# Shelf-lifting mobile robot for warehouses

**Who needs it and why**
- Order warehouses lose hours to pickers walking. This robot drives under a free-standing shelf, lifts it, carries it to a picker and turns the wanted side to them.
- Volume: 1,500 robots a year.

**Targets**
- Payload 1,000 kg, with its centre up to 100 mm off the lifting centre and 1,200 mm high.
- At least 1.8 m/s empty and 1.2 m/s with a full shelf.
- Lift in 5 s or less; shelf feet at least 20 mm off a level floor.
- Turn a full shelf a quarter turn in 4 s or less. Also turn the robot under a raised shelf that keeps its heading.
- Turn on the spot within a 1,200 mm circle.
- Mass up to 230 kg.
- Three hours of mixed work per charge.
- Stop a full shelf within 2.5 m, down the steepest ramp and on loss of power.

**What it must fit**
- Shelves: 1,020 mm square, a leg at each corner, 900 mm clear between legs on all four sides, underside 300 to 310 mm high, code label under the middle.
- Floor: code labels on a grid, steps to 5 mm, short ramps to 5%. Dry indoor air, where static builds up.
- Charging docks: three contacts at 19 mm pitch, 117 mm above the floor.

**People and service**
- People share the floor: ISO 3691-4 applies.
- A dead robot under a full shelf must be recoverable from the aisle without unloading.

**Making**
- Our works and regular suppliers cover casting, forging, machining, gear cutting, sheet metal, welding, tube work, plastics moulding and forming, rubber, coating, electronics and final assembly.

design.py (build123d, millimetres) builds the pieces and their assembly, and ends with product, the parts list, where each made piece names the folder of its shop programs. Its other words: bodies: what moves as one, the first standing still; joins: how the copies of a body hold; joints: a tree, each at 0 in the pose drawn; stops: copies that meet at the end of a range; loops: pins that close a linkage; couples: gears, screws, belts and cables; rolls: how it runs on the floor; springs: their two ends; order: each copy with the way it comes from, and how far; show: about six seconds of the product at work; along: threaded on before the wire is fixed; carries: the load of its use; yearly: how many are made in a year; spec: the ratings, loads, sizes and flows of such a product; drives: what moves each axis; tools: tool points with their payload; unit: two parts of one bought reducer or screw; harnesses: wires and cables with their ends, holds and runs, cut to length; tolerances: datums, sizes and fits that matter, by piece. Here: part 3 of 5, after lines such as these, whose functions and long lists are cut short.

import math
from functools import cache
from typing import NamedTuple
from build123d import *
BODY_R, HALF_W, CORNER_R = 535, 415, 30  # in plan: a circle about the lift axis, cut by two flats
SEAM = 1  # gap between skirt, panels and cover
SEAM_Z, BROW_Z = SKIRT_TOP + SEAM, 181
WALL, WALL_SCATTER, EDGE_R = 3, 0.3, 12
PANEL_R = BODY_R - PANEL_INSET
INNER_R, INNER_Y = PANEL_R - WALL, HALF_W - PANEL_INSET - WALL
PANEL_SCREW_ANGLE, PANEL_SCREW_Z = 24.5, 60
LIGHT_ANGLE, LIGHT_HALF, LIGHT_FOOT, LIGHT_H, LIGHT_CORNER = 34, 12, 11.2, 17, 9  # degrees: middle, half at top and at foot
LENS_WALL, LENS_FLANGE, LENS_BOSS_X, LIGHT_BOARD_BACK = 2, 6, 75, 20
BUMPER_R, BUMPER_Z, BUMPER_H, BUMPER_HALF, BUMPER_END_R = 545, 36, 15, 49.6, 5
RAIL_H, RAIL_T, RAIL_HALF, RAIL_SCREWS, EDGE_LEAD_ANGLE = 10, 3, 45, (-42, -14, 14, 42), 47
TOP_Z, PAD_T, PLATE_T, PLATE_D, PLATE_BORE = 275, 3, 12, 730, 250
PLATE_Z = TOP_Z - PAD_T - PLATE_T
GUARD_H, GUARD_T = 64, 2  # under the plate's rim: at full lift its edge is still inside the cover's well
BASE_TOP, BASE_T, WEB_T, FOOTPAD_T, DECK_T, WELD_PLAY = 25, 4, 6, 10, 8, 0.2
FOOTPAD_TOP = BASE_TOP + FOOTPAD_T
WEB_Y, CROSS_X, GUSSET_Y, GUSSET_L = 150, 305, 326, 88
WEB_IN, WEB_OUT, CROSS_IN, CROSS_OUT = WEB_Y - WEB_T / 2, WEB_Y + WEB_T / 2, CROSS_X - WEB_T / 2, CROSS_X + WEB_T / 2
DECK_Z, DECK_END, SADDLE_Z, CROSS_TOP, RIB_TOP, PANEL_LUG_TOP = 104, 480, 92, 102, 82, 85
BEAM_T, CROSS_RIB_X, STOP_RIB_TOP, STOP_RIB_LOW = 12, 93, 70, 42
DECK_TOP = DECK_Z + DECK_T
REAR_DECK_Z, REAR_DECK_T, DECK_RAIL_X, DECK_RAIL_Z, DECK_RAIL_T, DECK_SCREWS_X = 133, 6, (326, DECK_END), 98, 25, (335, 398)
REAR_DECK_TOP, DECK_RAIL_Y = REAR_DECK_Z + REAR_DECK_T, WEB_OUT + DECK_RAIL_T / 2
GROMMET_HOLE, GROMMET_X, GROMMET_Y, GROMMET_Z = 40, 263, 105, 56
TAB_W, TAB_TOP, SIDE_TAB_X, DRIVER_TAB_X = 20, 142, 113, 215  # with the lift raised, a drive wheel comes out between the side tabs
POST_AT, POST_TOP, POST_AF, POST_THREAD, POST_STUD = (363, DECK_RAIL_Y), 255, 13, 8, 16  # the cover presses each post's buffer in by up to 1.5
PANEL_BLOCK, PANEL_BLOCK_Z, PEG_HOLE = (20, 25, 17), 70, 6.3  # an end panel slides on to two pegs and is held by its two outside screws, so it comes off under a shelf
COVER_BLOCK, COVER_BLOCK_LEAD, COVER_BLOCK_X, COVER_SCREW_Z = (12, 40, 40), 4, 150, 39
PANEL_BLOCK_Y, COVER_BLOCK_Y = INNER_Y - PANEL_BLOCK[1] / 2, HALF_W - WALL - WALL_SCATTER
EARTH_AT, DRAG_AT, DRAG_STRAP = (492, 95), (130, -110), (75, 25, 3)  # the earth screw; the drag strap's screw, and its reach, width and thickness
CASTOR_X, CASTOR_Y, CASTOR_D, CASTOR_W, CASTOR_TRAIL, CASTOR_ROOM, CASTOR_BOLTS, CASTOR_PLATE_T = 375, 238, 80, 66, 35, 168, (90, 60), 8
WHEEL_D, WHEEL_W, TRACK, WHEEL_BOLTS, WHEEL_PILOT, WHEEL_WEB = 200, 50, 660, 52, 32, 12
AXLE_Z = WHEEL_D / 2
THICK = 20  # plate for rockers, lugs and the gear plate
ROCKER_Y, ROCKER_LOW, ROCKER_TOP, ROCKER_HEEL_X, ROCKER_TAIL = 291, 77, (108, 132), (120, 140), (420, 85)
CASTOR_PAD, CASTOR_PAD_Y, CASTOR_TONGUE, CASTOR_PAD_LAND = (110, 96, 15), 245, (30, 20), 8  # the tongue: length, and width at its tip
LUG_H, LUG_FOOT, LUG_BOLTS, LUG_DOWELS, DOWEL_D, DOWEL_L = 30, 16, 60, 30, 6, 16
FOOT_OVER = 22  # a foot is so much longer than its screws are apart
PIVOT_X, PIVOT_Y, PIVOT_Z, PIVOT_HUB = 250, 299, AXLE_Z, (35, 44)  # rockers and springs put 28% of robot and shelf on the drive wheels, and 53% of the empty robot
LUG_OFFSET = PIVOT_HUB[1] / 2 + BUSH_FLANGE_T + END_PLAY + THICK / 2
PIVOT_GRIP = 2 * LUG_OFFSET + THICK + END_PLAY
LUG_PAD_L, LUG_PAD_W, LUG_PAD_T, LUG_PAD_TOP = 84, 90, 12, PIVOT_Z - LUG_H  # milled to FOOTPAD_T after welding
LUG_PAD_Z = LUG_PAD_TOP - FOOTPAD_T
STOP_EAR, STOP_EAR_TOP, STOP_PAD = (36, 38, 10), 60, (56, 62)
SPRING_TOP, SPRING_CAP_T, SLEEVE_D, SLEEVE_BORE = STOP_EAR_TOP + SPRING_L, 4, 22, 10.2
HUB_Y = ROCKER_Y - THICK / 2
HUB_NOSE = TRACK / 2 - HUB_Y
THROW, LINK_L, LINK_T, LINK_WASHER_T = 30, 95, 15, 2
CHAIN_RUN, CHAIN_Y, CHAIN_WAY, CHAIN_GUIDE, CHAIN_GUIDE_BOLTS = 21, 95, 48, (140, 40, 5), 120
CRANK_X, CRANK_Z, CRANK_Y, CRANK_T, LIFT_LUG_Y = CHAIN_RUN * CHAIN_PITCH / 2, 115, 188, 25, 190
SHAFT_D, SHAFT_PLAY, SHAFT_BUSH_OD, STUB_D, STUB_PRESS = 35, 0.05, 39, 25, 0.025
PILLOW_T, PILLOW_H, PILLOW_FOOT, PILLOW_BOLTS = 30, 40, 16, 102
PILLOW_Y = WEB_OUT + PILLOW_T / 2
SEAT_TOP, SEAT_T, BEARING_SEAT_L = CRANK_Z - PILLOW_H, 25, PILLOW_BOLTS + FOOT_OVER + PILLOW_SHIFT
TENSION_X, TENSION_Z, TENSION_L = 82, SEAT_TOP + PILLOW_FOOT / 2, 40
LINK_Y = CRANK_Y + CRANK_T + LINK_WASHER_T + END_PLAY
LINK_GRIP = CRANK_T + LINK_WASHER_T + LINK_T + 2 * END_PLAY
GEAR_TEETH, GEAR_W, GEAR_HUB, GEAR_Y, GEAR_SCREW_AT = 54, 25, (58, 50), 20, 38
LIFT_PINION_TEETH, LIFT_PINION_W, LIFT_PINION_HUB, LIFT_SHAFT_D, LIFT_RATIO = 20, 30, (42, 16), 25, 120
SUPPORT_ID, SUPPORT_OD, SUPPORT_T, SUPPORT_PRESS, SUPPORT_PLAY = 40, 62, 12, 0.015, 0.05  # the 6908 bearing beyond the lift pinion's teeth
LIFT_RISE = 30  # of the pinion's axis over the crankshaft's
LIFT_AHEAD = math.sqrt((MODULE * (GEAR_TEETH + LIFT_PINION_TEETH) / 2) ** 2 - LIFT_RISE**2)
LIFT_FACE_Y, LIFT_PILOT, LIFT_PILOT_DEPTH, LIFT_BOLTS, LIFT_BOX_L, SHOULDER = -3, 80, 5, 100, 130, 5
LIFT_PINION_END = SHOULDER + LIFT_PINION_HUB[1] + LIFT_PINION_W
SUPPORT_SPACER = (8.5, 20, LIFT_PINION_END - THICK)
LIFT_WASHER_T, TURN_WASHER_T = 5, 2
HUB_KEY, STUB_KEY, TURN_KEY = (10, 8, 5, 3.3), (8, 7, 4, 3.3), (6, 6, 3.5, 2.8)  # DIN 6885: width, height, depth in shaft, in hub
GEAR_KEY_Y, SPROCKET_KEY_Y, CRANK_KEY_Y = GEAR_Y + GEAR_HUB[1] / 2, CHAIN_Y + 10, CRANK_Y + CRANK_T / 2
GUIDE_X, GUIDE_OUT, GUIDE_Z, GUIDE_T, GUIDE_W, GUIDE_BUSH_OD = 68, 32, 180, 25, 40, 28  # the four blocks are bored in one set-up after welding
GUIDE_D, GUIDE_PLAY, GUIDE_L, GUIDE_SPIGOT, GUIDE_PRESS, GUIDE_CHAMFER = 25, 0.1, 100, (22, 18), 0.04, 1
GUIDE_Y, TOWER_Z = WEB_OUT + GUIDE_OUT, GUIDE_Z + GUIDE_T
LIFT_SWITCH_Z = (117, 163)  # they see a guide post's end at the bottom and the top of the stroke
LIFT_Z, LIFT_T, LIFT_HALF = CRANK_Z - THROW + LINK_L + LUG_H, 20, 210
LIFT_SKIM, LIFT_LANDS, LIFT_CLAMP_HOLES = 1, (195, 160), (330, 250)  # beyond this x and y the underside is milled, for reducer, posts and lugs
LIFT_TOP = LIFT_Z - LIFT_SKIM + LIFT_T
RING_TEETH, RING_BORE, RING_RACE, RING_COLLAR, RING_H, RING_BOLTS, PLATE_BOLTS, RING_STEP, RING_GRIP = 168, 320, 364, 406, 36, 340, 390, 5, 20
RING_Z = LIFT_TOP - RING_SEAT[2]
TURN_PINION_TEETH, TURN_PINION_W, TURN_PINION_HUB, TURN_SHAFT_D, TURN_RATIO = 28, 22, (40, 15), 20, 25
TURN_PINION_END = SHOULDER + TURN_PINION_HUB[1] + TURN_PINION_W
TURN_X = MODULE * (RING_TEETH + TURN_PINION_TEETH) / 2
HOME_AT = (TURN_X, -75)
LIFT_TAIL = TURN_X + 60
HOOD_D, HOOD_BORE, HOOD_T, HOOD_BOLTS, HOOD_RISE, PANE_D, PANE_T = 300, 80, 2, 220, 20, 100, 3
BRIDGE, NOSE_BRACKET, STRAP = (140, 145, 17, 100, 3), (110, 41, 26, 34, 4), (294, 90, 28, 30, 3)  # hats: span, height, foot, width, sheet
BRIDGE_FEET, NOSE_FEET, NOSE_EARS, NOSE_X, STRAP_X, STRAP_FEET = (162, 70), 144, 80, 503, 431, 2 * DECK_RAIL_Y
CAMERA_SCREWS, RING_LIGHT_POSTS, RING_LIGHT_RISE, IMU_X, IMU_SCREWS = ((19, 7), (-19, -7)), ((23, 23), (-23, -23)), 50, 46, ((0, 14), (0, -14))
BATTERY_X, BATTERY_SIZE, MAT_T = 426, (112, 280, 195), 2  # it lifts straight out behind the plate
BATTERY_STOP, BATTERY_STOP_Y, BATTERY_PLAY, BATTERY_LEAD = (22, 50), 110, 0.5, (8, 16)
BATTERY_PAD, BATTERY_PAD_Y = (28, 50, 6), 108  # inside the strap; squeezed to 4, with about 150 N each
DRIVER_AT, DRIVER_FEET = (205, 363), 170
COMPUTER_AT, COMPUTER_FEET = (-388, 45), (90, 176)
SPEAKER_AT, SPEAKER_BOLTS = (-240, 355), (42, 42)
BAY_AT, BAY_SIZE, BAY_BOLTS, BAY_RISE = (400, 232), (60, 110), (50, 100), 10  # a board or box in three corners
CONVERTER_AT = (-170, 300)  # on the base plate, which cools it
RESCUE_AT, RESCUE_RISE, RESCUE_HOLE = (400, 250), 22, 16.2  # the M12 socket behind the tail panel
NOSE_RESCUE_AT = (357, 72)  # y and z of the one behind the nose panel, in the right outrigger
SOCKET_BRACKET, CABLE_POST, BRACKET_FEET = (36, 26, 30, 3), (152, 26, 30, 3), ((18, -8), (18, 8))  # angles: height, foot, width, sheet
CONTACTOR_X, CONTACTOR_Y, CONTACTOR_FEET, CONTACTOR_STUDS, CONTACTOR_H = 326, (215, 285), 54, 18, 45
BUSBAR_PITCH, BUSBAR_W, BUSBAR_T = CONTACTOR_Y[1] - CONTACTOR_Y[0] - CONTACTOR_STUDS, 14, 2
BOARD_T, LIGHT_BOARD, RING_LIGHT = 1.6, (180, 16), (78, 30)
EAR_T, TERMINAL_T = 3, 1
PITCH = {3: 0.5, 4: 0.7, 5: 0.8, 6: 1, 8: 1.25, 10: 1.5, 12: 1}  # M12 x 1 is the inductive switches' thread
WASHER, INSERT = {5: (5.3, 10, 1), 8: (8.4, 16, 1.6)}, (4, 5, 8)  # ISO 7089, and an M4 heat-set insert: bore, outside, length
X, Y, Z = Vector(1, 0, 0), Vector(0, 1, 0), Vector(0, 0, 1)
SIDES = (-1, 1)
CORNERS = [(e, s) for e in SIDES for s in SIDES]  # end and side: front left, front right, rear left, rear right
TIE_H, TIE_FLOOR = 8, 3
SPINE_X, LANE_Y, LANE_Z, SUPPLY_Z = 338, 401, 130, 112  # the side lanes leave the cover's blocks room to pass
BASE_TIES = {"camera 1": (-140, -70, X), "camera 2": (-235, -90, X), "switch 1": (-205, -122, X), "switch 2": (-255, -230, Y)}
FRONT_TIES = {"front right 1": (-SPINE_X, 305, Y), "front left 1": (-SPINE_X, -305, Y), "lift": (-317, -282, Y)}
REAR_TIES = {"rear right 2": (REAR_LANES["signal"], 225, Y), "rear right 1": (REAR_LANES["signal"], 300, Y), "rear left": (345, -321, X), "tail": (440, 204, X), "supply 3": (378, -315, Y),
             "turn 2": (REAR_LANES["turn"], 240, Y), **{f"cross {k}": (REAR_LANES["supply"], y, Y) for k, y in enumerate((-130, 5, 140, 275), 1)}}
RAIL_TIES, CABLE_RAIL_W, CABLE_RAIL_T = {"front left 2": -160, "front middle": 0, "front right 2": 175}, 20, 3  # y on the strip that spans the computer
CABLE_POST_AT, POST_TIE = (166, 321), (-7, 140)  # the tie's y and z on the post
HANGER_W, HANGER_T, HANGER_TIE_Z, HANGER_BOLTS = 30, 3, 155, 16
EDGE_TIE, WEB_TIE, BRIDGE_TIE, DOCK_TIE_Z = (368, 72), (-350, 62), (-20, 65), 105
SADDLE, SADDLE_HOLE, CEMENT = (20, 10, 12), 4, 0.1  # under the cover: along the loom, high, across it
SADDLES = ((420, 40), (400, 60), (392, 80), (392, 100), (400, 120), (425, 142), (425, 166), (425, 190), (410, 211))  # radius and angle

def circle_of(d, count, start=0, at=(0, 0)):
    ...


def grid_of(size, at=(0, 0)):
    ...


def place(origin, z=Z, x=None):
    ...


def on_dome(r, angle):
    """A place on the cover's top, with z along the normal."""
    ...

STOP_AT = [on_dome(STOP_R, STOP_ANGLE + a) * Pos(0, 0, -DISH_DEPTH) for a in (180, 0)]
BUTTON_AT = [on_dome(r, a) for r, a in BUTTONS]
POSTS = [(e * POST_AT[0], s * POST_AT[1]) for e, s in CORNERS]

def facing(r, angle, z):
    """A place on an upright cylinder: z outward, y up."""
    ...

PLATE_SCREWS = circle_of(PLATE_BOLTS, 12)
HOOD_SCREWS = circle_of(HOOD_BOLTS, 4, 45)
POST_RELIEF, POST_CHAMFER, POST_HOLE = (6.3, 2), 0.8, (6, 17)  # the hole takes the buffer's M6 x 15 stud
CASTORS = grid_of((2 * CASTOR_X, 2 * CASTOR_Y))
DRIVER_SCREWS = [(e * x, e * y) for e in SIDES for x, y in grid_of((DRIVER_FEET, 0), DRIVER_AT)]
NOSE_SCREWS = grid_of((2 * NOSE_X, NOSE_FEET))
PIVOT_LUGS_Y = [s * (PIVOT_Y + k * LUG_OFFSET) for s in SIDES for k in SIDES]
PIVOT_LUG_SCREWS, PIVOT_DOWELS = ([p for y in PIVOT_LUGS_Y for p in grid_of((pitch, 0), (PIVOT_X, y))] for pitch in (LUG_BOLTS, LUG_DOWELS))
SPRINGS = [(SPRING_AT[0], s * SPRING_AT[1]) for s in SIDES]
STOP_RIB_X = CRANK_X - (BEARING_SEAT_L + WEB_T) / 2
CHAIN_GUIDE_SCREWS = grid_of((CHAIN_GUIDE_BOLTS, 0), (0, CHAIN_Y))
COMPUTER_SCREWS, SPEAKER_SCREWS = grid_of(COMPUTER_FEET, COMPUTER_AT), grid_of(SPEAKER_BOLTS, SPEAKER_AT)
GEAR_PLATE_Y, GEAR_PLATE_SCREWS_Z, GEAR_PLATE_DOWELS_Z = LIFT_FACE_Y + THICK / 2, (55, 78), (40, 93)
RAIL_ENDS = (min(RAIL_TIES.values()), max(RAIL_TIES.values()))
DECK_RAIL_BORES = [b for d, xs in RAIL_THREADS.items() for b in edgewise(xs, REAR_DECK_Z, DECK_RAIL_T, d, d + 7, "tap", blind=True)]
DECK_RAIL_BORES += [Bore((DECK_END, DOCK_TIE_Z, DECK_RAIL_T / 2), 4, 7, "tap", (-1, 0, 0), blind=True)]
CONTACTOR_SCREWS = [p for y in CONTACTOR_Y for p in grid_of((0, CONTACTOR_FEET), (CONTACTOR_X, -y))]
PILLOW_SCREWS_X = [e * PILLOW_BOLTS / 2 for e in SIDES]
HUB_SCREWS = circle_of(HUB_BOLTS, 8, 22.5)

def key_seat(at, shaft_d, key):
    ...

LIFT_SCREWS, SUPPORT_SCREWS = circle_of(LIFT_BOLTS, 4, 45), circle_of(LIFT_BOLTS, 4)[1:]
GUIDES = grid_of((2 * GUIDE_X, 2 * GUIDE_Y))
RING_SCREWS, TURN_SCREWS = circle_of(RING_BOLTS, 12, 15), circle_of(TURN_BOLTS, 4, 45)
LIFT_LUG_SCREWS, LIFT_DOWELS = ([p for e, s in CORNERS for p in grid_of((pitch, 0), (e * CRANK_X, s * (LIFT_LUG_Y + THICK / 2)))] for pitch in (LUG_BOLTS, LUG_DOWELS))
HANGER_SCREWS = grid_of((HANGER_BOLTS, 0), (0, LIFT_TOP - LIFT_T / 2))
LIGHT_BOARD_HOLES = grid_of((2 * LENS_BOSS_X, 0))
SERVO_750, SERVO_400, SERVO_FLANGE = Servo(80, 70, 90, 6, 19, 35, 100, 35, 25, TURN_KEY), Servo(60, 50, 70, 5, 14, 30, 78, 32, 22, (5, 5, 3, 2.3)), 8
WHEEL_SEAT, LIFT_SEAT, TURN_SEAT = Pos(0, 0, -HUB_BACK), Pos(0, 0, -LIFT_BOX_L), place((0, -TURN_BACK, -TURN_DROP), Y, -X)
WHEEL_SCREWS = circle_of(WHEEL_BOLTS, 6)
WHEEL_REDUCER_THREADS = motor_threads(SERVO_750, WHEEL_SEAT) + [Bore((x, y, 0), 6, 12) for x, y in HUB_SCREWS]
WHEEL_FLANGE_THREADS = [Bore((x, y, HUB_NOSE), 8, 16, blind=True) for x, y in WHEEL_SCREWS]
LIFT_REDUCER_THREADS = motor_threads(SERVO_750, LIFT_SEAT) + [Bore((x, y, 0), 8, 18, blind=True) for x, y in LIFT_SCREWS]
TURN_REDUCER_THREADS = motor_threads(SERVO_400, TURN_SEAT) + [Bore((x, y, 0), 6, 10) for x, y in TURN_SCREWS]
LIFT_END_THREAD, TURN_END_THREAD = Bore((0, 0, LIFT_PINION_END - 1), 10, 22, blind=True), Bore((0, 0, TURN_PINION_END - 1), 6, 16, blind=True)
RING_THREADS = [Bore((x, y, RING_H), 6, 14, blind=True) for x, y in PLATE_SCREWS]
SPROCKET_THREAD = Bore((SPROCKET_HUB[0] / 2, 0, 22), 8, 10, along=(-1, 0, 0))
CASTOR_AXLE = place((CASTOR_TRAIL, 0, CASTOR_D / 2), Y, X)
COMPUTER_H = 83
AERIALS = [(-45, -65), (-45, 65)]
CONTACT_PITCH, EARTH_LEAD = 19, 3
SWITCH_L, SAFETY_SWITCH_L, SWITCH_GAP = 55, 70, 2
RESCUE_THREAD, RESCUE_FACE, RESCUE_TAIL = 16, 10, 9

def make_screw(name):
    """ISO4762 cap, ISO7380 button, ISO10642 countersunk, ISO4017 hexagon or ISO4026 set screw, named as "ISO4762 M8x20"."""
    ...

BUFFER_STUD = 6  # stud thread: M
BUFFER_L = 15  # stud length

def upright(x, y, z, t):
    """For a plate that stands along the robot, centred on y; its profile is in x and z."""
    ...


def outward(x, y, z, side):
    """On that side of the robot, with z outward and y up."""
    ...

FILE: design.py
def across(x, side=1, t=WEB_T):
    """For a web that stands across the robot, centred on x; its profile is in y and z."""
    return place((x - side * t / 2, 0, 0), X * side, Y * side)


def standing(points, z, way=Z):
    return [place((x, y, z), way, X) for x, y in points]


def on(places, points=((0, 0),), z=0, way=Z):
    return [at * p for at in places for p in standing(points, z, way)]


def mesh_phase(line, wheel, small):
    """How far a pinion is turned to mesh with a wheel that has a tooth on +x; line: the way from wheel to pinion."""
    return line + 180 + 180 / small + line * wheel / small


ENDS = [Rot(0, 0, 180), Rot(0, 0, 0)]  # nose, tail
HUBS = [outward(0, HUB_Y, AXLE_Z, s) for s in SIDES]
SHAFTS = [place((e * CRANK_X, 0, CRANK_Z), Y, Z) for e in SIDES]
LIFT_BOX = outward(-CRANK_X - LIFT_AHEAD, LIFT_FACE_Y, CRANK_Z + LIFT_RISE, 1)
LIFT_OUT = place(LIFT_BOX.position, Y, Z) * Rot(0, 0, mesh_phase(math.degrees(math.atan2(-LIFT_AHEAD, LIFT_RISE)), GEAR_TEETH, LIFT_PINION_TEETH))
TURN_BOX = Pos(TURN_X, 0, LIFT_Z)
TURN_OUT = TURN_BOX * Rot(0, 0, mesh_phase(0, RING_TEETH, TURN_PINION_TEETH))
SERVOS, TURN_SERVO = [*(at * WHEEL_SEAT for at in HUBS), LIFT_BOX * LIFT_SEAT * Rot(0, 0, -90)], TURN_BOX * TURN_SEAT
LOW_PIN_Z, HIGH_PIN_Z = CRANK_Z - THROW, LIFT_Z - LUG_H
LINK_PINS = [outward(e * CRANK_X, y, z, s) for y, z in ((CRANK_Y, LOW_PIN_Z), (LIFT_LUG_Y, HIGH_PIN_Z)) for e, s in CORNERS]
CRANKS_AT = [place((e * CRANK_X, s * CRANK_Y, CRANK_Z), Y * s, Z) for e, s in CORNERS]
PIVOT_PINS = [place((PIVOT_X, s * (PIVOT_Y + LUG_OFFSET + THICK / 2), PIVOT_Z), Y * -s, X * s) for s in SIDES]
LIGHTS = [facing(PANEL_R, a, BROW_Z) for a in (180 + LIGHT_ANGLE, 180 - LIGHT_ANGLE, -LIGHT_ANGLE, LIGHT_ANGLE)]
BRIDGE_TOP, NOSE_TOP, COMPUTER_TOP = BASE_TOP + BRIDGE[1], BASE_TOP + NOSE_BRACKET[1], BASE_TOP + COMPUTER_H
CAMERAS = [Pos(0, 0, BRIDGE_TOP), Pos(0, 0, BRIDGE_TOP - BRIDGE[4]) * Rot(0, 180, 0)]
SCANNER, CHARGE_PORT = (end * Pos(NOSE_X, 0, NOSE_TOP) for end in ENDS)
SWITCH_FACE_Y = GUIDE_Y - GUIDE_D / 2 - SWITCH_GAP
PANEL_PEGS = [place((e * CROSS_IN, s * PANEL_BLOCK_Y, PANEL_BLOCK_Z), X * e, Z) for e, s in CORNERS]
DECK_TOPS = {-1: DECK_TOP, 1: REAR_DECK_TOP}
SAFETY_BAY, PANEL_BAY, POWER_BAY = (Pos(e * BAY_AT[0], s * BAY_AT[1], DECK_TOPS[e]) for e, s in CORNERS[:3])
CONVERTER_BAY = Pos(*CONVERTER_AT, BASE_TOP)
RESCUE = place((*RESCUE_AT, REAR_DECK_TOP + RESCUE_RISE), X, Y)
NOSE_RESCUE = place((-CROSS_IN, *NOSE_RESCUE_AT), -X, Y)
CABLE_POSTS = [end * Pos(*CABLE_POST_AT, BASE_TOP) for end in ENDS]
SADDLES_AT = [on_dome(r, a) * Pos(0, 0, -WALL - CEMENT) for r, a in SADDLES]
COVER_BLOCKS = [place((e * COVER_BLOCK_X, s * COVER_BLOCK_Y, BASE_TOP), X * s, Y * s) for e, s in CORNERS]
BUSBAR_AT = place((CONTACTOR_X, -sum(CONTACTOR_Y) / 2, REAR_DECK_TOP + CONTACTOR_H), Z, Y)
GEAR_PLATE_AT = upright(LIFT_BOX.position.X, GEAR_PLATE_Y, LIFT_BOX.position.Z, THICK)
KEY_TOP, CRANK_KEY_TOP = SHAFT_D / 2 - HUB_KEY[2] + HUB_KEY[1], STUB_D / 2 - STUB_KEY[2] + STUB_KEY[1]

TIES = {  # tie mounts: what each is screwed to, its place, that face's normal, the cable's way
    **{name: ("frame", (x, y, z), Z, way) for table, z in ((BASE_TIES, BASE_TOP), (FRONT_TIES, DECK_TOP)) for name, (x, y, way) in table.items()},
    **{name: ("rear deck", (x, y, REAR_DECK_TOP), Z, way) for name, (x, y, way) in REAR_TIES.items()},
    **{f"right {k}": ("frame", (x, LANE_Y, LANE_Z), -Y, X) for k, x in enumerate((-SIDE_TAB_X, SIDE_TAB_X), 1)},
    **{f"{lane} {k}": ("frame", (x, -LANE_Y, z), Y, X) for lane, z in (("left", LANE_Z), ("supply", SUPPLY_Z)) for k, x in enumerate((-DRIVER_TAB_X, -SIDE_TAB_X, SIDE_TAB_X))},
    "rear edge": ("frame", (CROSS_OUT, *EDGE_TIE), X, Z),
    "rail end": ("frame", (DECK_END, DECK_RAIL_Y, DOCK_TIE_Z), X, Y),
    "switch 3": ("frame", (WEB_TIE[0], -WEB_IN, WEB_TIE[1]), Y, X),
    **{name: ("rail", (-SPINE_X, y, DECK_TOP + CABLE_RAIL_T), Z, Y) for name, y in RAIL_TIES.items()},
    **{f"{hand} post": (f"{hand} post", (at * Pos(0, *POST_TIE)).position, -Plane(at).x_dir, Y) for hand, at in zip(("left", "right"), CABLE_POSTS)},
    "turn 1": ("hanger", (LIFT_TAIL, 0, HANGER_TIE_Z), -X, Y),
    "bridge": ("bridge", Vector(-BRIDGE[0] / 2, *BRIDGE_TIE) + Z * BASE_TOP, -X, Z),
}
RAIL_END_TIES = [name for name, y in RAIL_TIES.items() if y in RAIL_ENDS]  # their longer screws also hold the cable rail
PLAIN_TIES = [name for name in TIES if name not in RAIL_END_TIES]

AT = {
    "Base plate": [Pos(0, 0, BASE_TOP - BASE_T)],
    "Long web": [upright(0, s * WEB_Y, 0, WEB_T) for s in SIDES],
    "Cross web": [across(-CROSS_X)],
    "Cross rib": [across(CROSS_RIB_X)],
    "Pivot beam": [across(PIVOT_X, 1, BEAM_T)],
    "Pivot rib": [across(PIVOT_X, s, BEAM_T) for s in SIDES],
    "Stop rib": [across(STOP_RIB_X, s) for s in SIDES],
    "Tension lug": [across(TENSION_X, s, BEAM_T) for s in SIDES],
    "Tension nut": [place((TENSION_X - BEAM_T / 2, s * PILLOW_Y, TENSION_Z), -X) for s in SIDES],
    "Outrigger": [across(-CROSS_X, s) for s in SIDES],
    "Panel lug": [across(CROSS_X, s) for s in SIDES],
    "Battery stop": [Pos(BATTERY_X, 0) * end * upright(BATTERY_SIZE[0] / 2 + BATTERY_PLAY, s * BATTERY_STOP_Y, BASE_TOP, WEB_T) for end in ENDS for s in SIDES],
    "Deck gusset": [upright(-CROSS_OUT - GUSSET_L / 2, s * GUSSET_Y, 0, WEB_T) for s in SIDES],
    "Castor deck": [place((0, 0, DECK_Z), Z, -X), place((0, 0, DECK_TOP), -Z, -X)],
    "Deck rail": [upright(0, s * DECK_RAIL_Y, 0, DECK_RAIL_T) for s in SIDES],
    "Rear deck": [Pos(0, 0, REAR_DECK_Z)],
    "Bearing seat": [outward(e * CRANK_X, WEB_OUT, 0, s) for e, s in CORNERS],
    "Lug pad": [Pos(PIVOT_X, s * PIVOT_Y, LUG_PAD_Z) for s in SIDES],
    "Stop pad": [place((0, 0, FOOTPAD_TOP), -Z, X), Pos(0, 0, BASE_TOP)],
    "Panel tab": [end * facing(INNER_R - WEB_T - 0.15, s * PANEL_SCREW_ANGLE, 0) for end in ENDS for s in SIDES] + [outward(e * SIDE_TAB_X, LANE_Y, 0, s) for e, s in CORNERS]
    + [outward(-DRIVER_TAB_X, LANE_Y, 0, -1)],
    "Skirt": ENDS[::-1],
    "Bumper rail": ENDS,
    "Contact edge": ENDS,
    "Castor plate": standing(CASTORS, 0),
    "Castor fork": standing(CASTORS, 0),
    "Castor wheels": [at * CASTOR_AXLE for at in standing(CASTORS, 0)],
    "Castor washer": standing([p for at in CASTORS for p in grid_of(CASTOR_BOLTS, at)], DECK_Z - CASTOR_PLATE_T, -Z),
    "Rocker": [upright(0, s * ROCKER_Y, 0, THICK) for s in SIDES],
    "Pivot hub": [upright(PIVOT_X, s * PIVOT_Y, PIVOT_Z, PIVOT_HUB[1]) for s in SIDES],
    "Castor pad": [place((CASTOR_X, 0, DECK_Z + CASTOR_PAD[2]), -Z, X), Pos(CASTOR_X, 0, DECK_Z)],
    "Stop ear": [at * turn for at, turn in zip(standing(SPRINGS, STOP_EAR_TOP - STOP_EAR[2]), ENDS)],
    "Wheel spring": standing(SPRINGS, STOP_EAR_TOP),
    "Spring cap": standing(SPRINGS, SPRING_TOP, -Z),
    "Spring nut": standing(SPRINGS, SPRING_TOP + SPRING_CAP_T),
    "Pivot bush": [place((PIVOT_X, s * PIVOT_Y + k * PIVOT_HUB[1] / 2, PIVOT_Z), Y * k) for s in SIDES for k in SIDES],
    "Dowel": standing(PIVOT_DOWELS, LUG_PAD_TOP - DOWEL_L / 2) + standing(LIFT_DOWELS, LIFT_Z + DOWEL_L / 2, -Z),
    "Lug": [upright(PIVOT_X, y, PIVOT_Z, THICK) for y in PIVOT_LUGS_Y] + [at * Rot(0, 0, 180) for at in LINK_PINS[4:]],
    "Pivot pin": PIVOT_PINS,
    "Circlip": on(PIVOT_PINS, z=PIVOT_GRIP + 0.05) + on(LINK_PINS, z=LINK_GRIP + 0.05),
    "Wheel reducer": HUBS,
    "Wheel reducer input": SERVOS[:2],
    "Wheel flange": HUBS,
    "Wheel hub": on(HUBS, z=HUB_NOSE),
    "Tyre": on(HUBS, z=HUB_NOSE),
    "Wheel washer": on(HUBS, WHEEL_SCREWS, HUB_NOSE + WHEEL_WEB),
    "Servo stator": SERVOS,
    "Servo rotor": SERVOS,
    "Servo brake": SERVOS,
    "Servo encoder": SERVOS,
    "Crankshaft": SHAFTS,
    "Gear key": [SHAFTS[0] * key_seat(GEAR_KEY_Y, SHAFT_D, HUB_KEY)],
    "Sprocket key": [at * key_seat(SPROCKET_KEY_Y, SHAFT_D, HUB_KEY) for at in SHAFTS],
    "Crank key": [at * key_seat(s * CRANK_KEY_Y, STUB_D, STUB_KEY) for at in SHAFTS for s in SIDES],
    "Lift gear": on(SHAFTS[:1], z=GEAR_Y),
    "Sprocket": on(SHAFTS, z=CHAIN_Y),
    "Chain": [upright(0, CHAIN_Y, CRANK_Z, 0)],
    "Chain guide": [Pos(0, CHAIN_Y, BASE_TOP)],
    "Roller bearing inner": [outward(e * CRANK_X, WEB_OUT, CRANK_Z, s) for e, s in CORNERS],
    "Roller bearing outer": [outward(e * CRANK_X, WEB_OUT, CRANK_Z, s) for e, s in CORNERS],
    "Bearing block": [outward(e * CRANK_X, -WEB_OUT - PILLOW_T, CRANK_Z, -s) for e, s in CORNERS],
    "Bearing block washer": standing([(e * CRANK_X + x, s * PILLOW_Y) for e, s in CORNERS for x in PILLOW_SCREWS_X], SEAT_TOP + PILLOW_FOOT),
    "Crank": CRANKS_AT,
    "Link pin": LINK_PINS,
    "Link washer": on(LINK_PINS[:4], z=CRANK_T),
    "Link bush": [outward(e * CRANK_X, LINK_Y, z, s) for z in (LOW_PIN_Z, HIGH_PIN_Z) for e, s in CORNERS],
    "Lift link": [place((e * CRANK_X, s * LINK_Y, LOW_PIN_Z), Y * s, Z) for e, s in CORNERS],
    "Gear plate": [GEAR_PLATE_AT],
    "Gear plate bush": on(SHAFTS[:1], z=LIFT_FACE_Y),
    "Gear plate dowel": [place((DOWEL_L - CROSS_OUT, GEAR_PLATE_Y, z), -X) for z in GEAR_PLATE_DOWELS_Z],
    "Lift reducer": [LIFT_BOX],
    "Lift reducer input": SERVOS[2:],
    "Lift reducer shaft": [LIFT_OUT],
    "Lift pinion": on([LIFT_OUT], z=SHOULDER),
    "Ball bearing inner": on([LIFT_OUT], z=LIFT_PINION_END),
    "Ball bearing outer": on([LIFT_BOX], z=LIFT_PINION_END),
    "Support spacer": on([GEAR_PLATE_AT], SUPPORT_SCREWS, way=-Z),
    "Pinion support": on([GEAR_PLATE_AT], z=-SUPPORT_SPACER[2] - SUPPORT_T),
    "Lift pinion washer": on([LIFT_OUT], z=LIFT_PINION_END + SUPPORT_T),
    "Guide block": [place((x, y, GUIDE_Z), Z, X * math.copysign(1, y)) for x, y in GUIDES],
    "Guide bush": standing(GUIDES, GUIDE_Z),
    "Guide post": standing(GUIDES, LIFT_Z),
    "Lift frame": [Pos(0, 0, LIFT_Z - LIFT_SKIM)],
    "Slewing inner ring": [Pos(0, 0, RING_Z)],
    "Slewing gear ring": [Pos(0, 0, RING_Z)],
    "Turn reducer": [TURN_BOX],
    "Turn reducer input": [TURN_SERVO],
    "Turn reducer shaft": [TURN_OUT],
    "Turn pinion": on([TURN_OUT], z=SHOULDER),
    "Turn pinion washer": on([TURN_OUT], z=TURN_PINION_END),
    "Turn stator": [TURN_SERVO],
    "Turn rotor": [TURN_SERVO],
    "Turn brake": [TURN_SERVO],
    "Turn encoder": [TURN_SERVO],
    "Safety switch": [outward(-GUIDE_X, SWITCH_FACE_Y, LIFT_SWITCH_Z[0], -1)],
    "Inductive switch": [outward(-GUIDE_X, SWITCH_FACE_Y, LIFT_SWITCH_Z[1], -1)] + standing([HOME_AT], PLATE_Z - SWITCH_GAP),
    "Switch nut": [outward(-GUIDE_X, -WEB_IN, z, 1) for z in LIFT_SWITCH_Z] + standing([HOME_AT], LIFT_TOP),
    "Hood standoff": standing(HOOD_SCREWS, LIFT_TOP),
    "Camera hood": [Pos(0, 0, LIFT_TOP + HOOD_RISE)],
    "Camera pane": [Pos(0, 0, LIFT_TOP + HOOD_RISE - PANE_T)],
    "Lifting plate": [place((0, 0, PLATE_Z + PLATE_T), -Z, X)],
    "Plate guard": [Pos(0, 0, PLATE_Z - GUARD_H)],
    "Plate pad": [Pos(0, 0, PLATE_Z + PLATE_T)],
    "Camera bridge": [Pos(0, 0, BASE_TOP)],
    "Camera": CAMERAS,
    "Ring light standoff": on(CAMERAS, RING_LIGHT_POSTS),
    "Ring light board": on(CAMERAS, z=RING_LIGHT_RISE),
    "Inertial unit": [Pos(IMU_X, 0, BRIDGE_TOP)],
    "Nose bracket": [place((e * NOSE_X, 0, BASE_TOP), Z, Y) for e in SIDES],
    "Scanner body": [SCANNER],
    "Scanner hood": [SCANNER],
    "Charge port": [CHARGE_PORT],
    "Charge contact": on([CHARGE_PORT], [(0, -CONTACT_PITCH), (EARTH_LEAD, 0), (0, CONTACT_PITCH)]),  # the earth contact in the middle meets the dock first
    "Drag strap": [Pos(*DRAG_AT, BASE_TOP - BASE_T)],
    "Earth washer": standing([DRAG_AT], BASE_TOP - BASE_T - DRAG_STRAP[2], -Z),
    "Socket bracket": [Pos(*RESCUE_AT, REAR_DECK_TOP)],
    "Rescue socket": [RESCUE, NOSE_RESCUE],
    "Rescue socket nut": on([RESCUE], z=SOCKET_BRACKET[3]) + on([NOSE_RESCUE], z=WEB_T),
    "Battery mat": [Pos(BATTERY_X, 0, BASE_TOP)],
    "Battery": [Pos(BATTERY_X, 0, BASE_TOP + MAT_T)],
    "Battery strap": [place((STRAP_X, 0, REAR_DECK_TOP), Z, Y)],
    "Battery pad": standing([(STRAP_X, s * BATTERY_PAD_Y) for s in SIDES], REAR_DECK_TOP + STRAP[1] - STRAP[4], -Z)
    + [place((STRAP_X, s * (STRAP[0] / 2 - STRAP[4]), REAR_DECK_TOP + STRAP[1] / 2), Y * -s, X) for s in SIDES],
    "Servo driver": [end * Pos(*DRIVER_AT, BASE_TOP) for end in ENDS],
    "Computer": [Pos(*COMPUTER_AT, BASE_TOP)],
    "Antenna": on([Pos(*COMPUTER_AT, COMPUTER_TOP)], AERIALS),
    "Speaker": [Pos(*SPEAKER_AT, BASE_TOP)],
    "Safety controller": [SAFETY_BAY],
    "Converter": [CONVERTER_BAY],
    "Board standoff": on([PANEL_BAY, POWER_BAY], grid_of(BAY_BOLTS)),
    "Panel board": on([PANEL_BAY], z=BAY_RISE),
    "Distribution board": on([POWER_BAY], z=BAY_RISE),
    "Contactor": [Pos(CONTACTOR_X, -y, REAR_DECK_TOP) for y in CONTACTOR_Y],
    "Busbar": [BUSBAR_AT],
    "Terminal nut": on([BUSBAR_AT], grid_of((BUSBAR_PITCH, 0)), BUSBAR_T) + on([BUSBAR_AT], grid_of((BUSBAR_PITCH + 2 * CONTACTOR_STUDS, 0)), TERMINAL_T),
    "Grommet": [outward(-GROMMET_X, WEB_Y, GROMMET_Z, -1), place((-CROSS_X, -GROMMET_Y, GROMMET_Z), X)],
    "Tie mount": [place(*tie[1:]) for tie in TIES.values()],
    "Cable post": CABLE_POSTS,
    "Cable rail": [Pos(-SPINE_X, 0, DECK_TOP)],
    "Cable hanger": [across(LIFT_TAIL + HANGER_T / 2, 1, HANGER_T)],
    "Loom saddle": [at * place((-SADDLE[2] / 2, 0, -SADDLE[1] / 2), X, Y) for at in SADDLES_AT],
    "End panel": ENDS,
    "Panel block": on(PANEL_PEGS, z=WEB_T + SEAM),
    "Panel peg": PANEL_PEGS,
    "Light diffuser": LIGHTS,
    "Light board": on(LIGHTS, [(0, -LIGHT_H / 2)], -LIGHT_BOARD_BACK - BOARD_T),
    "Cover post": standing(POSTS[:2], DECK_TOP),
    "Rear cover post": standing(POSTS[2:], REAR_DECK_TOP),
    "Buffer stud": standing(POSTS, POST_TOP, -Z),
    "Buffer": standing(POSTS, POST_TOP, -Z),
    "Cover": [Pos()],
    "Cover block": COVER_BLOCKS,
    "Cover insert": [outward(e * COVER_BLOCK_X, COVER_BLOCK_Y, COVER_SCREW_Z, s) for e, s in CORNERS],
    "Stop button body": STOP_AT,
    "Stop button head": STOP_AT,
    "Stop button nut": on(STOP_AT, z=-WALL - WALL_SCATTER, way=-Z),
    "Push button body": BUTTON_AT,
    "Push button cap": BUTTON_AT,
    "Push button nut": on(BUTTON_AT, z=-WALL - WALL_SCATTER, way=-Z),
}

SCREWS = {  # standard, and where each head bears; those of castors, wheels, springs, lift and turntable go in with medium threadlocker
    "Castor screw": ("ISO4762 M8x16", on(AT["Castor washer"], z=WASHER[8][2])),
    "Rail screw": ("ISO10642 M3x6", [end * facing(BODY_R + RAIL_T, a, BUMPER_Z) for end in ENDS for a in RAIL_SCREWS]),
    "Hub screw": ("ISO4762 M6x30", on(HUBS, HUB_SCREWS, THICK)),
    "Servo screw": ("ISO4762 M6x16", on(SERVOS, circle_of(SERVO_750.bolts, 4, 45), -SERVO_FLANGE, -Z)),
    "Wheel screw": ("ISO4762 M8x25", on(AT["Wheel washer"], z=WASHER[8][2])),
    "Pivot lug screw": ("ISO4762 M8x25", standing(PIVOT_LUG_SCREWS, LUG_PAD_TOP + LUG_FOOT)),
    "Spring bolt": ("ISO4017 M10x120", standing(SPRINGS, BASE_TOP, -Z)),
    "Tension screw": (f"ISO4017 M8x{TENSION_L}", [place((CRANK_X - (PILLOW_BOLTS + FOOT_OVER) / 2 - TENSION_L, s * PILLOW_Y, TENSION_Z), -X) for s in SIDES]),
    "Chain guide screw": ("ISO10642 M4x10", standing(CHAIN_GUIDE_SCREWS, BASE_TOP + CHAIN_GUIDE[2])),
    "Tie screw": ("ISO7380 M4x8", on([place(*TIES[name][1:]) for name in PLAIN_TIES], z=TIE_FLOOR)),
    "Cable rail screw": ("ISO7380 M4x12", on([place(*TIES[name][1:]) for name in RAIL_END_TIES], z=TIE_FLOOR)),
    "Hanger screw": ("ISO4762 M4x10", on(AT["Cable hanger"], HANGER_SCREWS, HANGER_T)),
    "Bracket screw": ("ISO4762 M4x8", on(CABLE_POSTS, BRACKET_FEET, CABLE_POST[3]) + on(AT["Socket bracket"], BRACKET_FEET, SOCKET_BRACKET[3])),
    "Drag strap screw": ("ISO7380 M5x10", on(AT["Earth washer"], z=WASHER[5][2])),
    "Earth screw": ("ISO4762 M5x6", standing([EARTH_AT], BASE_TOP + TERMINAL_T)),
    "Deck screw": ("ISO10642 M6x16", standing([(x, s * DECK_RAIL_Y) for x in DECK_SCREWS_X for s in SIDES], REAR_DECK_TOP)),
    "Bearing block screw": ("ISO4762 M8x35", on(AT["Bearing block washer"], z=WASHER[8][2])),
    "Set screw": ("ISO4026 M8x8", [at * place((KEY_TOP + 8, 0, z), X) for at, z in ((SHAFTS[0], GEAR_Y + GEAR_SCREW_AT), *((at, CHAIN_Y + SPROCKET_THREAD.at[2]) for at in SHAFTS))]),
    "Crank screw": ("ISO4026 M8x8", [at * place((CRANK_KEY_TOP + 8, 0, CRANK_T / 2), X) for at in CRANKS_AT]),
    "Lift reducer screw": ("ISO10642 M8x35", on([LIFT_BOX], LIFT_SCREWS, THICK)),
    "Lift pinion screw": ("ISO4762 M10x35", on(AT["Lift pinion washer"], z=LIFT_WASHER_T)),
    "Support screw": ("ISO4762 M8x60", on(AT["Pinion support"], SUPPORT_SCREWS, way=-Z)),
    "Gear plate screw": ("ISO4762 M10x20", [place((-CROSS_OUT, GEAR_PLATE_Y, z), -X) for z in GEAR_PLATE_SCREWS_Z]),
    "Lift lug screw": ("ISO4762 M8x25", standing(LIFT_LUG_SCREWS, LIFT_Z - LUG_FOOT, -Z)),
    "Slewing ring screw": ("ISO4762 M8x35", standing(RING_SCREWS, RING_Z + RING_GRIP)),
    "Turn reducer screw": ("ISO10642 M6x30", on([TURN_BOX], TURN_SCREWS, LIFT_TOP - LIFT_Z)),
    "Turn servo screw": ("ISO4762 M5x16", on([TURN_SERVO], circle_of(SERVO_400.bolts, 4, 45), -SERVO_FLANGE, -Z)),
    "Turn pinion screw": ("ISO7380 M6x16", on([TURN_OUT], z=TURN_PINION_END + TURN_WASHER_T)),
    "Hood screw": ("ISO7380 M4x8", standing(HOOD_SCREWS, LIFT_TOP + HOOD_RISE + HOOD_T)),
    "Plate screw": ("ISO10642 M6x20", standing(PLATE_SCREWS, PLATE_Z + PLATE_T)),
    "Bridge screw": ("ISO4762 M4x8", standing(grid_of(BRIDGE_FEET), BASE_TOP + BRIDGE[4])),
    "Camera screw": ("ISO4762 M3x6", on(CAMERAS, CAMERA_SCREWS, EAR_T)),
    "Ring light screw": ("ISO4762 M3x6", on(CAMERAS, RING_LIGHT_POSTS, RING_LIGHT_RISE + BOARD_T)),
    "Inertial unit screw": ("ISO4762 M3x16", on(AT["Inertial unit"], IMU_SCREWS, 13)),
    "Floor screw": ("ISO4762 M4x8", standing(DRIVER_SCREWS + COMPUTER_SCREWS, BASE_TOP + EAR_T) + standing(NOSE_SCREWS, BASE_TOP + NOSE_BRACKET[4])),
    "Nose screw": ("ISO4762 M4x8", on([SCANNER, CHARGE_PORT], grid_of((0, NOSE_EARS)), EAR_T)),
    "Box screw": ("ISO4762 M3x8", on([SAFETY_BAY, CONVERTER_BAY], grid_of(BAY_BOLTS), EAR_T) + standing(SPEAKER_SCREWS, BASE_TOP + EAR_T)),
    "Board screw": ("ISO4762 M3x6", on(AT["Board standoff"], z=BAY_RISE + BOARD_T)),
    "Contactor screw": ("ISO4762 M4x10", standing(CONTACTOR_SCREWS, REAR_DECK_TOP + EAR_T)),
    "Strap screw": ("ISO4762 M4x16", standing(grid_of((0, STRAP_FEET), (STRAP_X, 0)), REAR_DECK_TOP + STRAP[4])),
    "Panel screw": ("ISO7380 M5x10", [end * facing(PANEL_R, s * PANEL_SCREW_ANGLE, PANEL_SCREW_Z) for end in ENDS for s in SIDES]),
    "Cover screw": ("ISO10642 M4x10", [outward(e * COVER_BLOCK_X, HALF_W, COVER_SCREW_Z, s) for e, s in CORNERS]),
}
AT |= {name: places for name, (_, places) in SCREWS.items()}
AT["Light board screw"] = on(AT["Light board"], LIGHT_BOARD_HOLES, way=-Z)


def copies(name, piece=None):
    """The piece at each of its places; a screw is made from its standard's name."""
    piece = make_screw(SCREWS[name][0]) if piece is None else piece
    return [at * piece for at in AT[name]]


# Parts list

def of(name, *numbers):
    """Names of copies: those numbered, or all."""
    return [f"{name}-{n}" for n in numbers or range(1, len(AT[name]) + 1)]


def every(*names):
    return [copy for name in names for copy in of(name)]


def share(k, count, *names):
    """The k-th of count equal shares of each piece's copies."""
    return [copy for name in names for copy in of(name)[(k - 1) * len(AT[name]) // count:k * len(AT[name]) // count]]


def made(material, finish, *names):
    return {name: {"folder": name.lower().replace(" ", "_"), "material": material, "finish": finish} for name in names}


def bought(name, material, finish, grams, threads=(), **more):
    return {"bought": name, "material": material, "finish": finish, "grams": grams, **({"threads": list(threads)} if threads else {}), **more}


def thread(male, d, z0, z1, at=(0, 0), pitch=None):
    return {"male": male, "d": d, "pitch": pitch or PITCH[d], "from": [*at, z0], "to": [*at, z1]}


def tapped(bores):
    return [{"male": False, "d": b.d, "pitch": PITCH[b.d], "from": list(b.at), "to": list(Vector(b.at) + Vector(b.along) * b.depth)} for b in bores]


def standoff(d, length, grams):
    return bought(f"male-female hexagon standoff M{d} x {length} + {2 * d}, brass", "brass", "brass", grams, [thread(True, d, 0, -2 * d), thread(False, d, length, length - 2 * d - 1)])


S235, S355, ALLOY, SHEET_AL = "mild steel S235", "structural steel S355", "alloy steel 42CrMo4", "aluminium 5052-H32"
SILVER = "#dedee6 paint"
BIG_SERVO = "servo motor 48 V 750 W, 80 mm frame, 2.4 Nm, 3000 rpm, with 4 Nm spring brake rated for emergency stops and multi-turn absolute sin/cos encoder"
SMALL_SERVO = "servo motor 48 V 400 W, 60 mm frame, 1.27 Nm, 3000 rpm, with 2 Nm spring brake rated for emergency stops and multi-turn absolute sin/cos encoder"
WHEEL_GEARBOX, LIFT_GEARBOX, TURN_GEARBOX = "planetary wheel reducer 90, 15:1, flange output, 70 Nm", "planetary reducer 120, 120:1, 230 Nm", "right-angle planetary reducer 80, 25:1, 110 Nm"
SLEWING_RING, ROLLER_BEARING = "sealed four-point slewing bearing 320 x 425 x 36, 168 outside teeth of module 2.5", "sealed spherical roller bearing BS2-2206-2RS, 30 x 62 x 25"
BALL_BEARING = "sealed ball bearing 6908-2RS, 40 x 62 x 12"
DRIVE_WHEEL, CASTOR = "drive wheel 200 x 50, antistatic polyurethane on aluminium", "twin-wheel swivel castor 80, polyurethane on steel, trail 35, 104 high, 500 kg"
STOP_BUTTON, PUSH_BUTTON = "emergency stop button 22 mm, one-piece, low 40 mm head, 2 NC, with socket", "stainless push button 19 mm, momentary, with socket"
LASER_SCANNER, CHARGE_SOCKET = "safety laser scanner 24 V 4 W, 3 m, with switched field sets, warning output and Ethernet", "docking charge socket 60 V 50 A, with leading earth contact and docking switch"
BUFFER = "rubber foot with stud 20 x 10, M6 x 15, 17 kg"

PIECES = {
    **made(S355, SILVER, "Base plate", "Long web", "Cross web", "Cross rib", "Pivot rib", "Outrigger", "Deck gusset", "Castor deck", "Deck rail", "Bearing seat", "Guide block",
           "Lug pad", "Stop pad", "Panel lug", "Panel tab", "Battery stop", "Skirt", "Pivot beam", "Stop rib", "Tension lug"),
    **made(S355, "black paint", "Rocker", "Pivot hub", "Castor pad", "Stop ear", "Lift frame"),
    **made(S355, "zinc steel", "Lug", "Bearing block", "Lift link", "Gear plate", "Pinion support", "Support spacer", "Spring cap"),
    **made("spring steel", "blackened steel", "Wheel spring"),
    **made("acetal (POM)", "black plastic", "Chain guide"),
    **made(S235, "black paint", "Nose bracket", "Battery strap", "Cable post", "Socket bracket"),
    **made(ALLOY, "blackened steel", "Crankshaft", "Crank", "Lift gear", "Lift pinion", "Turn pinion", "Pivot pin", "Link pin"),
    **made("hardened shaft steel", "steel", "Guide post"),
    **made(SHEET_AL, "aluminium", "Camera bridge", "Bumper rail", "Rear deck", "Cable rail", "Cable hanger"),
    **made(SHEET_AL, "black paint", "Camera hood", "Plate guard"),
    **made("aluminium 6061-T6", "black paint", "Lifting plate"),
    **made("aluminium 6061-T6", "aluminium", "Cover post", "Rear cover post"),
    **made("copper", "copper", "Busbar"),
    **made("rubber NBR", "black rubber", "Plate pad", "Battery mat"),
    **made("foam", "black rubber", "Battery pad"),
    **made("ABS", SILVER, "Cover"),
    **made("ABS", "#55575f paint", "End panel"),
    **made("ABS", "grey plastic", "Panel block", "Cover block", "Loom saddle"),
    **made("PC", "#e8ecff plastic", "Light diffuser"),
    **made("acrylic", "clear", "Camera pane"),
    **made("FR4", "green plastic", "Panel board", "Distribution board"),
    **made("FR4", "white plastic", "Light board", "Ring light board"),
    "Servo stator": bought(BIG_SERVO, "aluminium", "black paint", 1900),
    "Servo rotor": bought(BIG_SERVO, "steel", "steel", 800),
    "Servo brake": bought(BIG_SERVO, "steel", "dark grey paint", 600),
    "Servo encoder": bought(BIG_SERVO, "PA6", "black plastic", 100),
    "Turn stator": bought(SMALL_SERVO, "aluminium", "black paint", 900),
    "Turn rotor": bought(SMALL_SERVO, "steel", "steel", 350),
    "Turn brake": bought(SMALL_SERVO, "steel", "dark grey paint", 400),
    "Turn encoder": bought(SMALL_SERVO, "PA6", "black plastic", 60),
    "Wheel reducer": bought(WHEEL_GEARBOX, "steel", "aluminium", 1800, tapped(WHEEL_REDUCER_THREADS)),
    "Wheel reducer input": bought(WHEEL_GEARBOX, "steel", "steel", 120),
    "Wheel flange": bought(WHEEL_GEARBOX, "steel", "steel", 1200, tapped(WHEEL_FLANGE_THREADS)),

    "Lift reducer": bought(LIFT_GEARBOX, "steel", "aluminium", 5600, tapped(LIFT_REDUCER_THREADS)),
    "Lift reducer input": bought(LIFT_GEARBOX, "steel", "steel", 120),
    "Lift reducer shaft": bought(LIFT_GEARBOX, "steel", "steel", 1100, tapped([LIFT_END_THREAD])),
    "Turn reducer": bought(TURN_GEARBOX, "steel", "aluminium", 3100, tapped(TURN_REDUCER_THREADS)),
    "Turn reducer input": bought(TURN_GEARBOX, "steel", "steel", 80),
    "Turn reducer shaft": bought(TURN_GEARBOX, "steel", "steel", 1000, tapped([TURN_END_THREAD])),
    "Slewing inner ring": bought(SLEWING_RING, "bearing steel", "steel", 5600),
    "Slewing gear ring": bought(SLEWING_RING, "bearing steel", "steel", 7200, tapped(RING_THREADS)),
    "Roller bearing inner": bought(ROLLER_BEARING, "bearing steel", "steel", 100),
    "Roller bearing outer": bought(ROLLER_BEARING, "bearing steel", "steel", 240),
    "Ball bearing inner": bought(BALL_BEARING, "bearing steel", "steel", 55),
    "Ball bearing outer": bought(BALL_BEARING, "bearing steel", "steel", 60),
    "Sprocket": bought("duplex sprocket 10B-2, 30 teeth, lightened, bore 35, keyway 10", "steel C45", "steel", 2510, tapped([SPROCKET_THREAD])),
    "Chain": bought("duplex roller chain 10B-2, 72 pitches", "steel", "grey steel", 2060),
    "Wheel hub": bought(DRIVE_WHEEL, "aluminium", "aluminium", 1130),
    "Tyre": bought(DRIVE_WHEEL, "polyurethane", "#303034 plastic", 520),
    "Castor plate": bought(CASTOR, "steel", "zinc steel", 620),
    "Castor fork": bought(CASTOR, "steel", "zinc steel", 500),
    "Castor wheels": bought(CASTOR, "polyurethane", "#303034 plastic", 850),
    "Pivot bush": bought("flanged composite bush 20 x 23 x 21.5, flange 30", "steel with bronze and PTFE lining", "bronze", 20),
    "Link bush": bought("wrapped composite bush 20 x 23 x 15", "steel with bronze and PTFE lining", "bronze", 11),
    "Guide bush": bought("wrapped composite bush 25 x 28 x 25", "steel with bronze and PTFE lining", "bronze", 24),
    "Gear plate bush": bought("wrapped composite bush 35 x 39 x 20", "steel with bronze and PTFE lining", "bronze", 35),
    "Circlip": bought("shaft circlip DIN 471 20 x 1.2, groove 19 x 1.3", "spring steel", "blackened steel", 1.3, flexible=True),
    "Link washer": bought("support washer DIN 988 20 x 28 x 2", "spring steel", "steel", 5),
    "Lift pinion washer": bought("shaft end washer 10.5 x 45 x 5", "steel", "zinc steel", 59),
    "Turn pinion washer": bought("large washer 6.4 x 30 x 2", "steel", "zinc steel", 10),
    "Gear key": bought("parallel key DIN6885 A 10 x 8 x 45", "steel C45", "steel", 27),
    "Sprocket key": bought("parallel key DIN6885 A 10 x 8 x 40", "steel C45", "steel", 24),
    "Crank key": bought("parallel key DIN6885 B 8 x 7 x 25", "steel C45", "steel", 11),
    "Battery": bought("lithium-ion battery 48 V 39 Ah in a steel case, with BMS protection, thermistors, 50 A load and charge fuses and a 5 A fuse", "steel", "#27407a paint", 14000),
    "Servo driver": bought("two-axis servo driver 48 V, 2 x 20 A, 40 A peak, CANopen, with inrush limit, two-channel STO, encoder repeat of both axes, brake outputs fed from a 24 V input of their own, "
                           "and a diode-coupled 24 V input that opens the first brake with the driver off", "aluminium", "black paint", 700),
    "Computer": bought("fanless control computer 24 V 20 W, CAN, Ethernet and Wi-Fi", "aluminium", "aluminium", 1400, [thread(True, 6.35, COMPUTER_H, COMPUTER_H + 8, at, 0.7) for at in AERIALS]),
    "Antenna": bought("Wi-Fi rod antenna, SMA", "TPE", "black plastic", 12, [thread(False, 6.35, 0, 9, pitch=0.7)]),
    "Safety controller": bought("programmable safety controller 24 V 3 W, two channels, with three speed inputs, 2 A outputs and CAN", "PC", "yellow plastic", 200),
    "Converter": bought("DC converter 48 V to 24 V, 150 W, 0 V bled to its case through 1 Mohm", "aluminium", "aluminium", 280),
    "Contactor": bought("sealed DC contactor 100 A, coil 24 V 4 W with suppressor, mirror contact and socket", "PA6", "black plastic", 190, [thread(True, 5, CONTACTOR_H, CONTACTOR_H + 9, at) for at in grid_of((0, CONTACTOR_STUDS))]),
    "Scanner body": bought(LASER_SCANNER, "aluminium", "#e6e0b4 paint", 260),
    "Scanner hood": bought(LASER_SCANNER, "PC", "black plastic", 60),
    "Charge port": bought(CHARGE_SOCKET, "PA6", "black plastic", 180),
    "Charge contact": bought(CHARGE_SOCKET, "copper", "copper", 29),
    "Camera": bought("code-reading camera, USB, with lens and 5 V light output", "aluminium", "black paint", 85),
    "Inertial unit": bought("inertial measuring unit, USB", "aluminium", "orange paint", 25),
    "Speaker": bought("loudspeaker 52 x 52 x 30, 32 ohm, 1 W, with socket", "steel", "black paint", 110),
    "Inductive switch": bought("inductive proximity switch M12 x 1, 24 V, 4 mm on all metals", "brass", "nickel", 30, [thread(True, 12, -2, -SWITCH_L)]),
    "Safety switch": bought("inductive safety switch M12 x 1, 24 V, 4 mm, two self-testing OSSD outputs, PL d", "brass", "nickel", 45, [thread(True, 12, -2, -SAFETY_SWITCH_L)]),
    "Switch nut": bought("thin nut M12 x 1", "brass", "nickel", 4, [thread(False, 12, 0, 4)]),
    "Rescue socket": bought("panel connector M12 A, 4 pins, rear mount, 4 A, with leads", "brass", "nickel", 20, [thread(True, RESCUE_THREAD, 0, RESCUE_FACE, pitch=1.5)]),
    "Rescue socket nut": bought("panel nut M16 x 1.5", "brass", "nickel", 3, [thread(False, RESCUE_THREAD, 0, 3, pitch=1.5)]),
    "Drag strap": bought("antistatic drag strap 25 x 3, conductive rubber on a copper braid, with eyelet", "rubber", "black rubber", 10),
    "Contact edge": bought("safety contact edge 15 x 10, 935 long, 8.2 kohm, 2 mm to switch and 3 mm of overtravel, with M8 socket", "rubber EPDM", "black rubber", 110),
    "Stop button body": bought(STOP_BUTTON, "PA6", "black plastic", 28, [thread(True, 22, 0, -13, pitch=1.5)]),
    "Stop button head": bought(STOP_BUTTON, "PA6", "#c81e3c plastic", 14),
    "Stop button nut": bought("fixing nut M22 x 1.5", "PA6", "black plastic", 2, [thread(False, 22, 0, 5, pitch=1.5)]),
    "Push button body": bought(PUSH_BUTTON, "stainless steel 304", "stainless steel", 22, [thread(True, 19, 0, -16, pitch=1)]),
    "Push button cap": bought(PUSH_BUTTON, "stainless steel 304", "stainless steel", 4),
    "Push button nut": bought("panel nut M19 x 1", "brass", "nickel", 4, [thread(False, 19, 0, 3, pitch=1)]),
    "Grommet": bought("rubber grommet 40 x 34, 6 mm panel", "rubber", "black rubber", 6),
    "Tie mount": bought("screw-down cable tie saddle 16 x 11 x 8, for M4", "PA6", "white plastic", 1),
    "Hood standoff": standoff(4, HOOD_RISE, 7),
    "Ring light standoff": standoff(3, RING_LIGHT_RISE, 11),
    "Board standoff": standoff(3, BAY_RISE, 2.2),
    "Buffer stud": bought(BUFFER, "steel", "zinc steel", 5.8, [thread(True, BUFFER_STUD, 0, BUFFER_L)]),
    "Buffer": bought(BUFFER, "rubber", "black rubber", 2.7),
    "Cover insert": {"bought": "INSERT M4x8"},
    "Earth washer": {"bought": "ISO7089 M5"},
    "Castor washer": {"bought": "ISO7089 M8"},
    "Wheel washer": {"bought": "ISO7089 M8"},
    "Bearing block washer": {"bought": "ISO7089 M8"},
    "Spring nut": {"bought": "ISO7040 M10"},
    "Tension nut": {"bought": "ISO4032 M8"},
    "Panel peg": {"bought": "ISO2338 6x16"},
    "Dowel": {"bought": "ISO2338 6x16"},
    "Gear plate dowel": {"bought": "ISO2338 6x16"},
    "Terminal nut": {"bought": "ISO4032 M5"},
    "Light board screw": {"bought": "TAPPING 2.9x9.5"},
    **{name: {"bought": standard} for name, (standard, _) in SCREWS.items()},
}
PIECES["Cover post"]["threads"] = PIECES["Rear cover post"]["threads"] = [thread(True, POST_THREAD, -POST_RELIEF[1], -POST_STUD)]
PIECES["Castor deck"]["threads"] = [thread(False, POST_THREAD, 0, DECK_T, POST_AT)]
PIECES["Deck rail"]["threads"] = tapped([b for b in DECK_RAIL_BORES if b.d == POST_THREAD])
PIECES["Lift frame"]["threads"] = [thread(False, 12, 0, LIFT_T, HOME_AT)]
PIECES["Panel screw"]["finish"] = PIECES["Hood screw"]["finish"] = "stainless steel"
PIECES["Plate screw"]["finish"] = "blackened steel"
PIECES["Cover screw"]["finish"] = SILVER


# Bodies and joints

HANDS = ((1, -1, "left"), (2, 1, "right"))  # copy, side, name
CRANKS = ((1, -1, "front crank"), (2, 1, "rear crank"))
BUTTON_NAMES = ("start button", "release button", "power button")
MOUNT = dict(zip(TIES, of("Tie mount")))
TIE_SCREW = dict(zip(PLAIN_TIES, of("Tie screw"))) | dict(zip(RAIL_END_TIES, of("Cable rail screw")))
SERVO_CASE = ("Servo stator", "Servo brake", "Servo encoder")

BODIES = {
    "frame": ["Base plate-1"],
    **{f"{hand} rocker": share(k, 2, "Rocker", "Pivot hub", "Castor pad", "Stop ear", "Pivot bush", "Wheel reducer", "Hub screw") + share(k, 3, *SERVO_CASE, "Servo screw")
       + share(k + 2, 4, "Castor plate", "Castor washer", "Castor screw") for k, _, hand in HANDS},
    **{f"{hand} wheel": share(k, 2, "Wheel flange", "Wheel hub", "Tyre", "Wheel washer", "Wheel screw") for k, _, hand in HANDS},
    **{f"{hand} rotor": of("Servo rotor", k) + of("Wheel reducer input", k) for k, _, hand in HANDS},
    **{name: share(k, 2, "Crankshaft", "Sprocket", "Sprocket key", "Crank key", "Crank", "Crank screw", "Link washer", "Roller bearing inner") + share(k, 4, "Link pin") + of("Circlip", 2 * k + 1, 2 * k + 2)
       + of("Set screw", k + 1) for k, _, name in CRANKS},
    "lift pinion": every("Lift reducer shaft", "Lift pinion", "Ball bearing inner", "Lift pinion washer", "Lift pinion screw"),
    "lift rotor": ["Servo rotor-3", "Lift reducer input-1"],
    **{f"link {k}": of("Lift link", k) + of("Link bush", k, k + 4) for k in range(1, 5)},
    "lift frame": every("Lift frame", "Guide post", "Lift lug screw", "Slewing inner ring", "Slewing ring screw", "Turn reducer", "Turn reducer screw", "Turn stator", "Turn brake", "Turn encoder",
                        "Turn servo screw", "Hood standoff", "Camera hood", "Camera pane", "Hood screw", "Cable hanger", "Hanger screw")
    + share(2, 2, "Lug", "Dowel", "Link pin") + of("Circlip")[6:] + ["Inductive switch-2", "Switch nut-3", MOUNT["turn 1"], TIE_SCREW["turn 1"]],
    "turntable": every("Slewing gear ring", "Lifting plate", "Plate guard", "Plate screw", "Plate pad"),
    "turn pinion": every("Turn reducer shaft", "Turn pinion", "Turn pinion washer", "Turn pinion screw"),
    "turn rotor": every("Turn rotor", "Turn reducer input"),
    **{f"castor {k} fork": of("Castor fork", k) for k in range(1, 5)},
    **{f"castor {k} wheels": of("Castor wheels", k) for k in range(1, 5)},
    **{f"stop button {k}": of("Stop button head", k) for k in (1, 2)},
    **{name: of("Push button cap", k) for k, name in enumerate(BUTTON_NAMES, 1)},
}
BODIES["front crank"] += ["Lift gear-1", "Gear key-1", "Set screw-1"]


def joint(moves, carrier, at, axis, span=None, kind="hinge", name=None):
    return {"name": name or moves, "type": kind, "on": carrier, "moves": moves, "at": list(at), "axis": list(axis), **({"range": span} if span else {})}
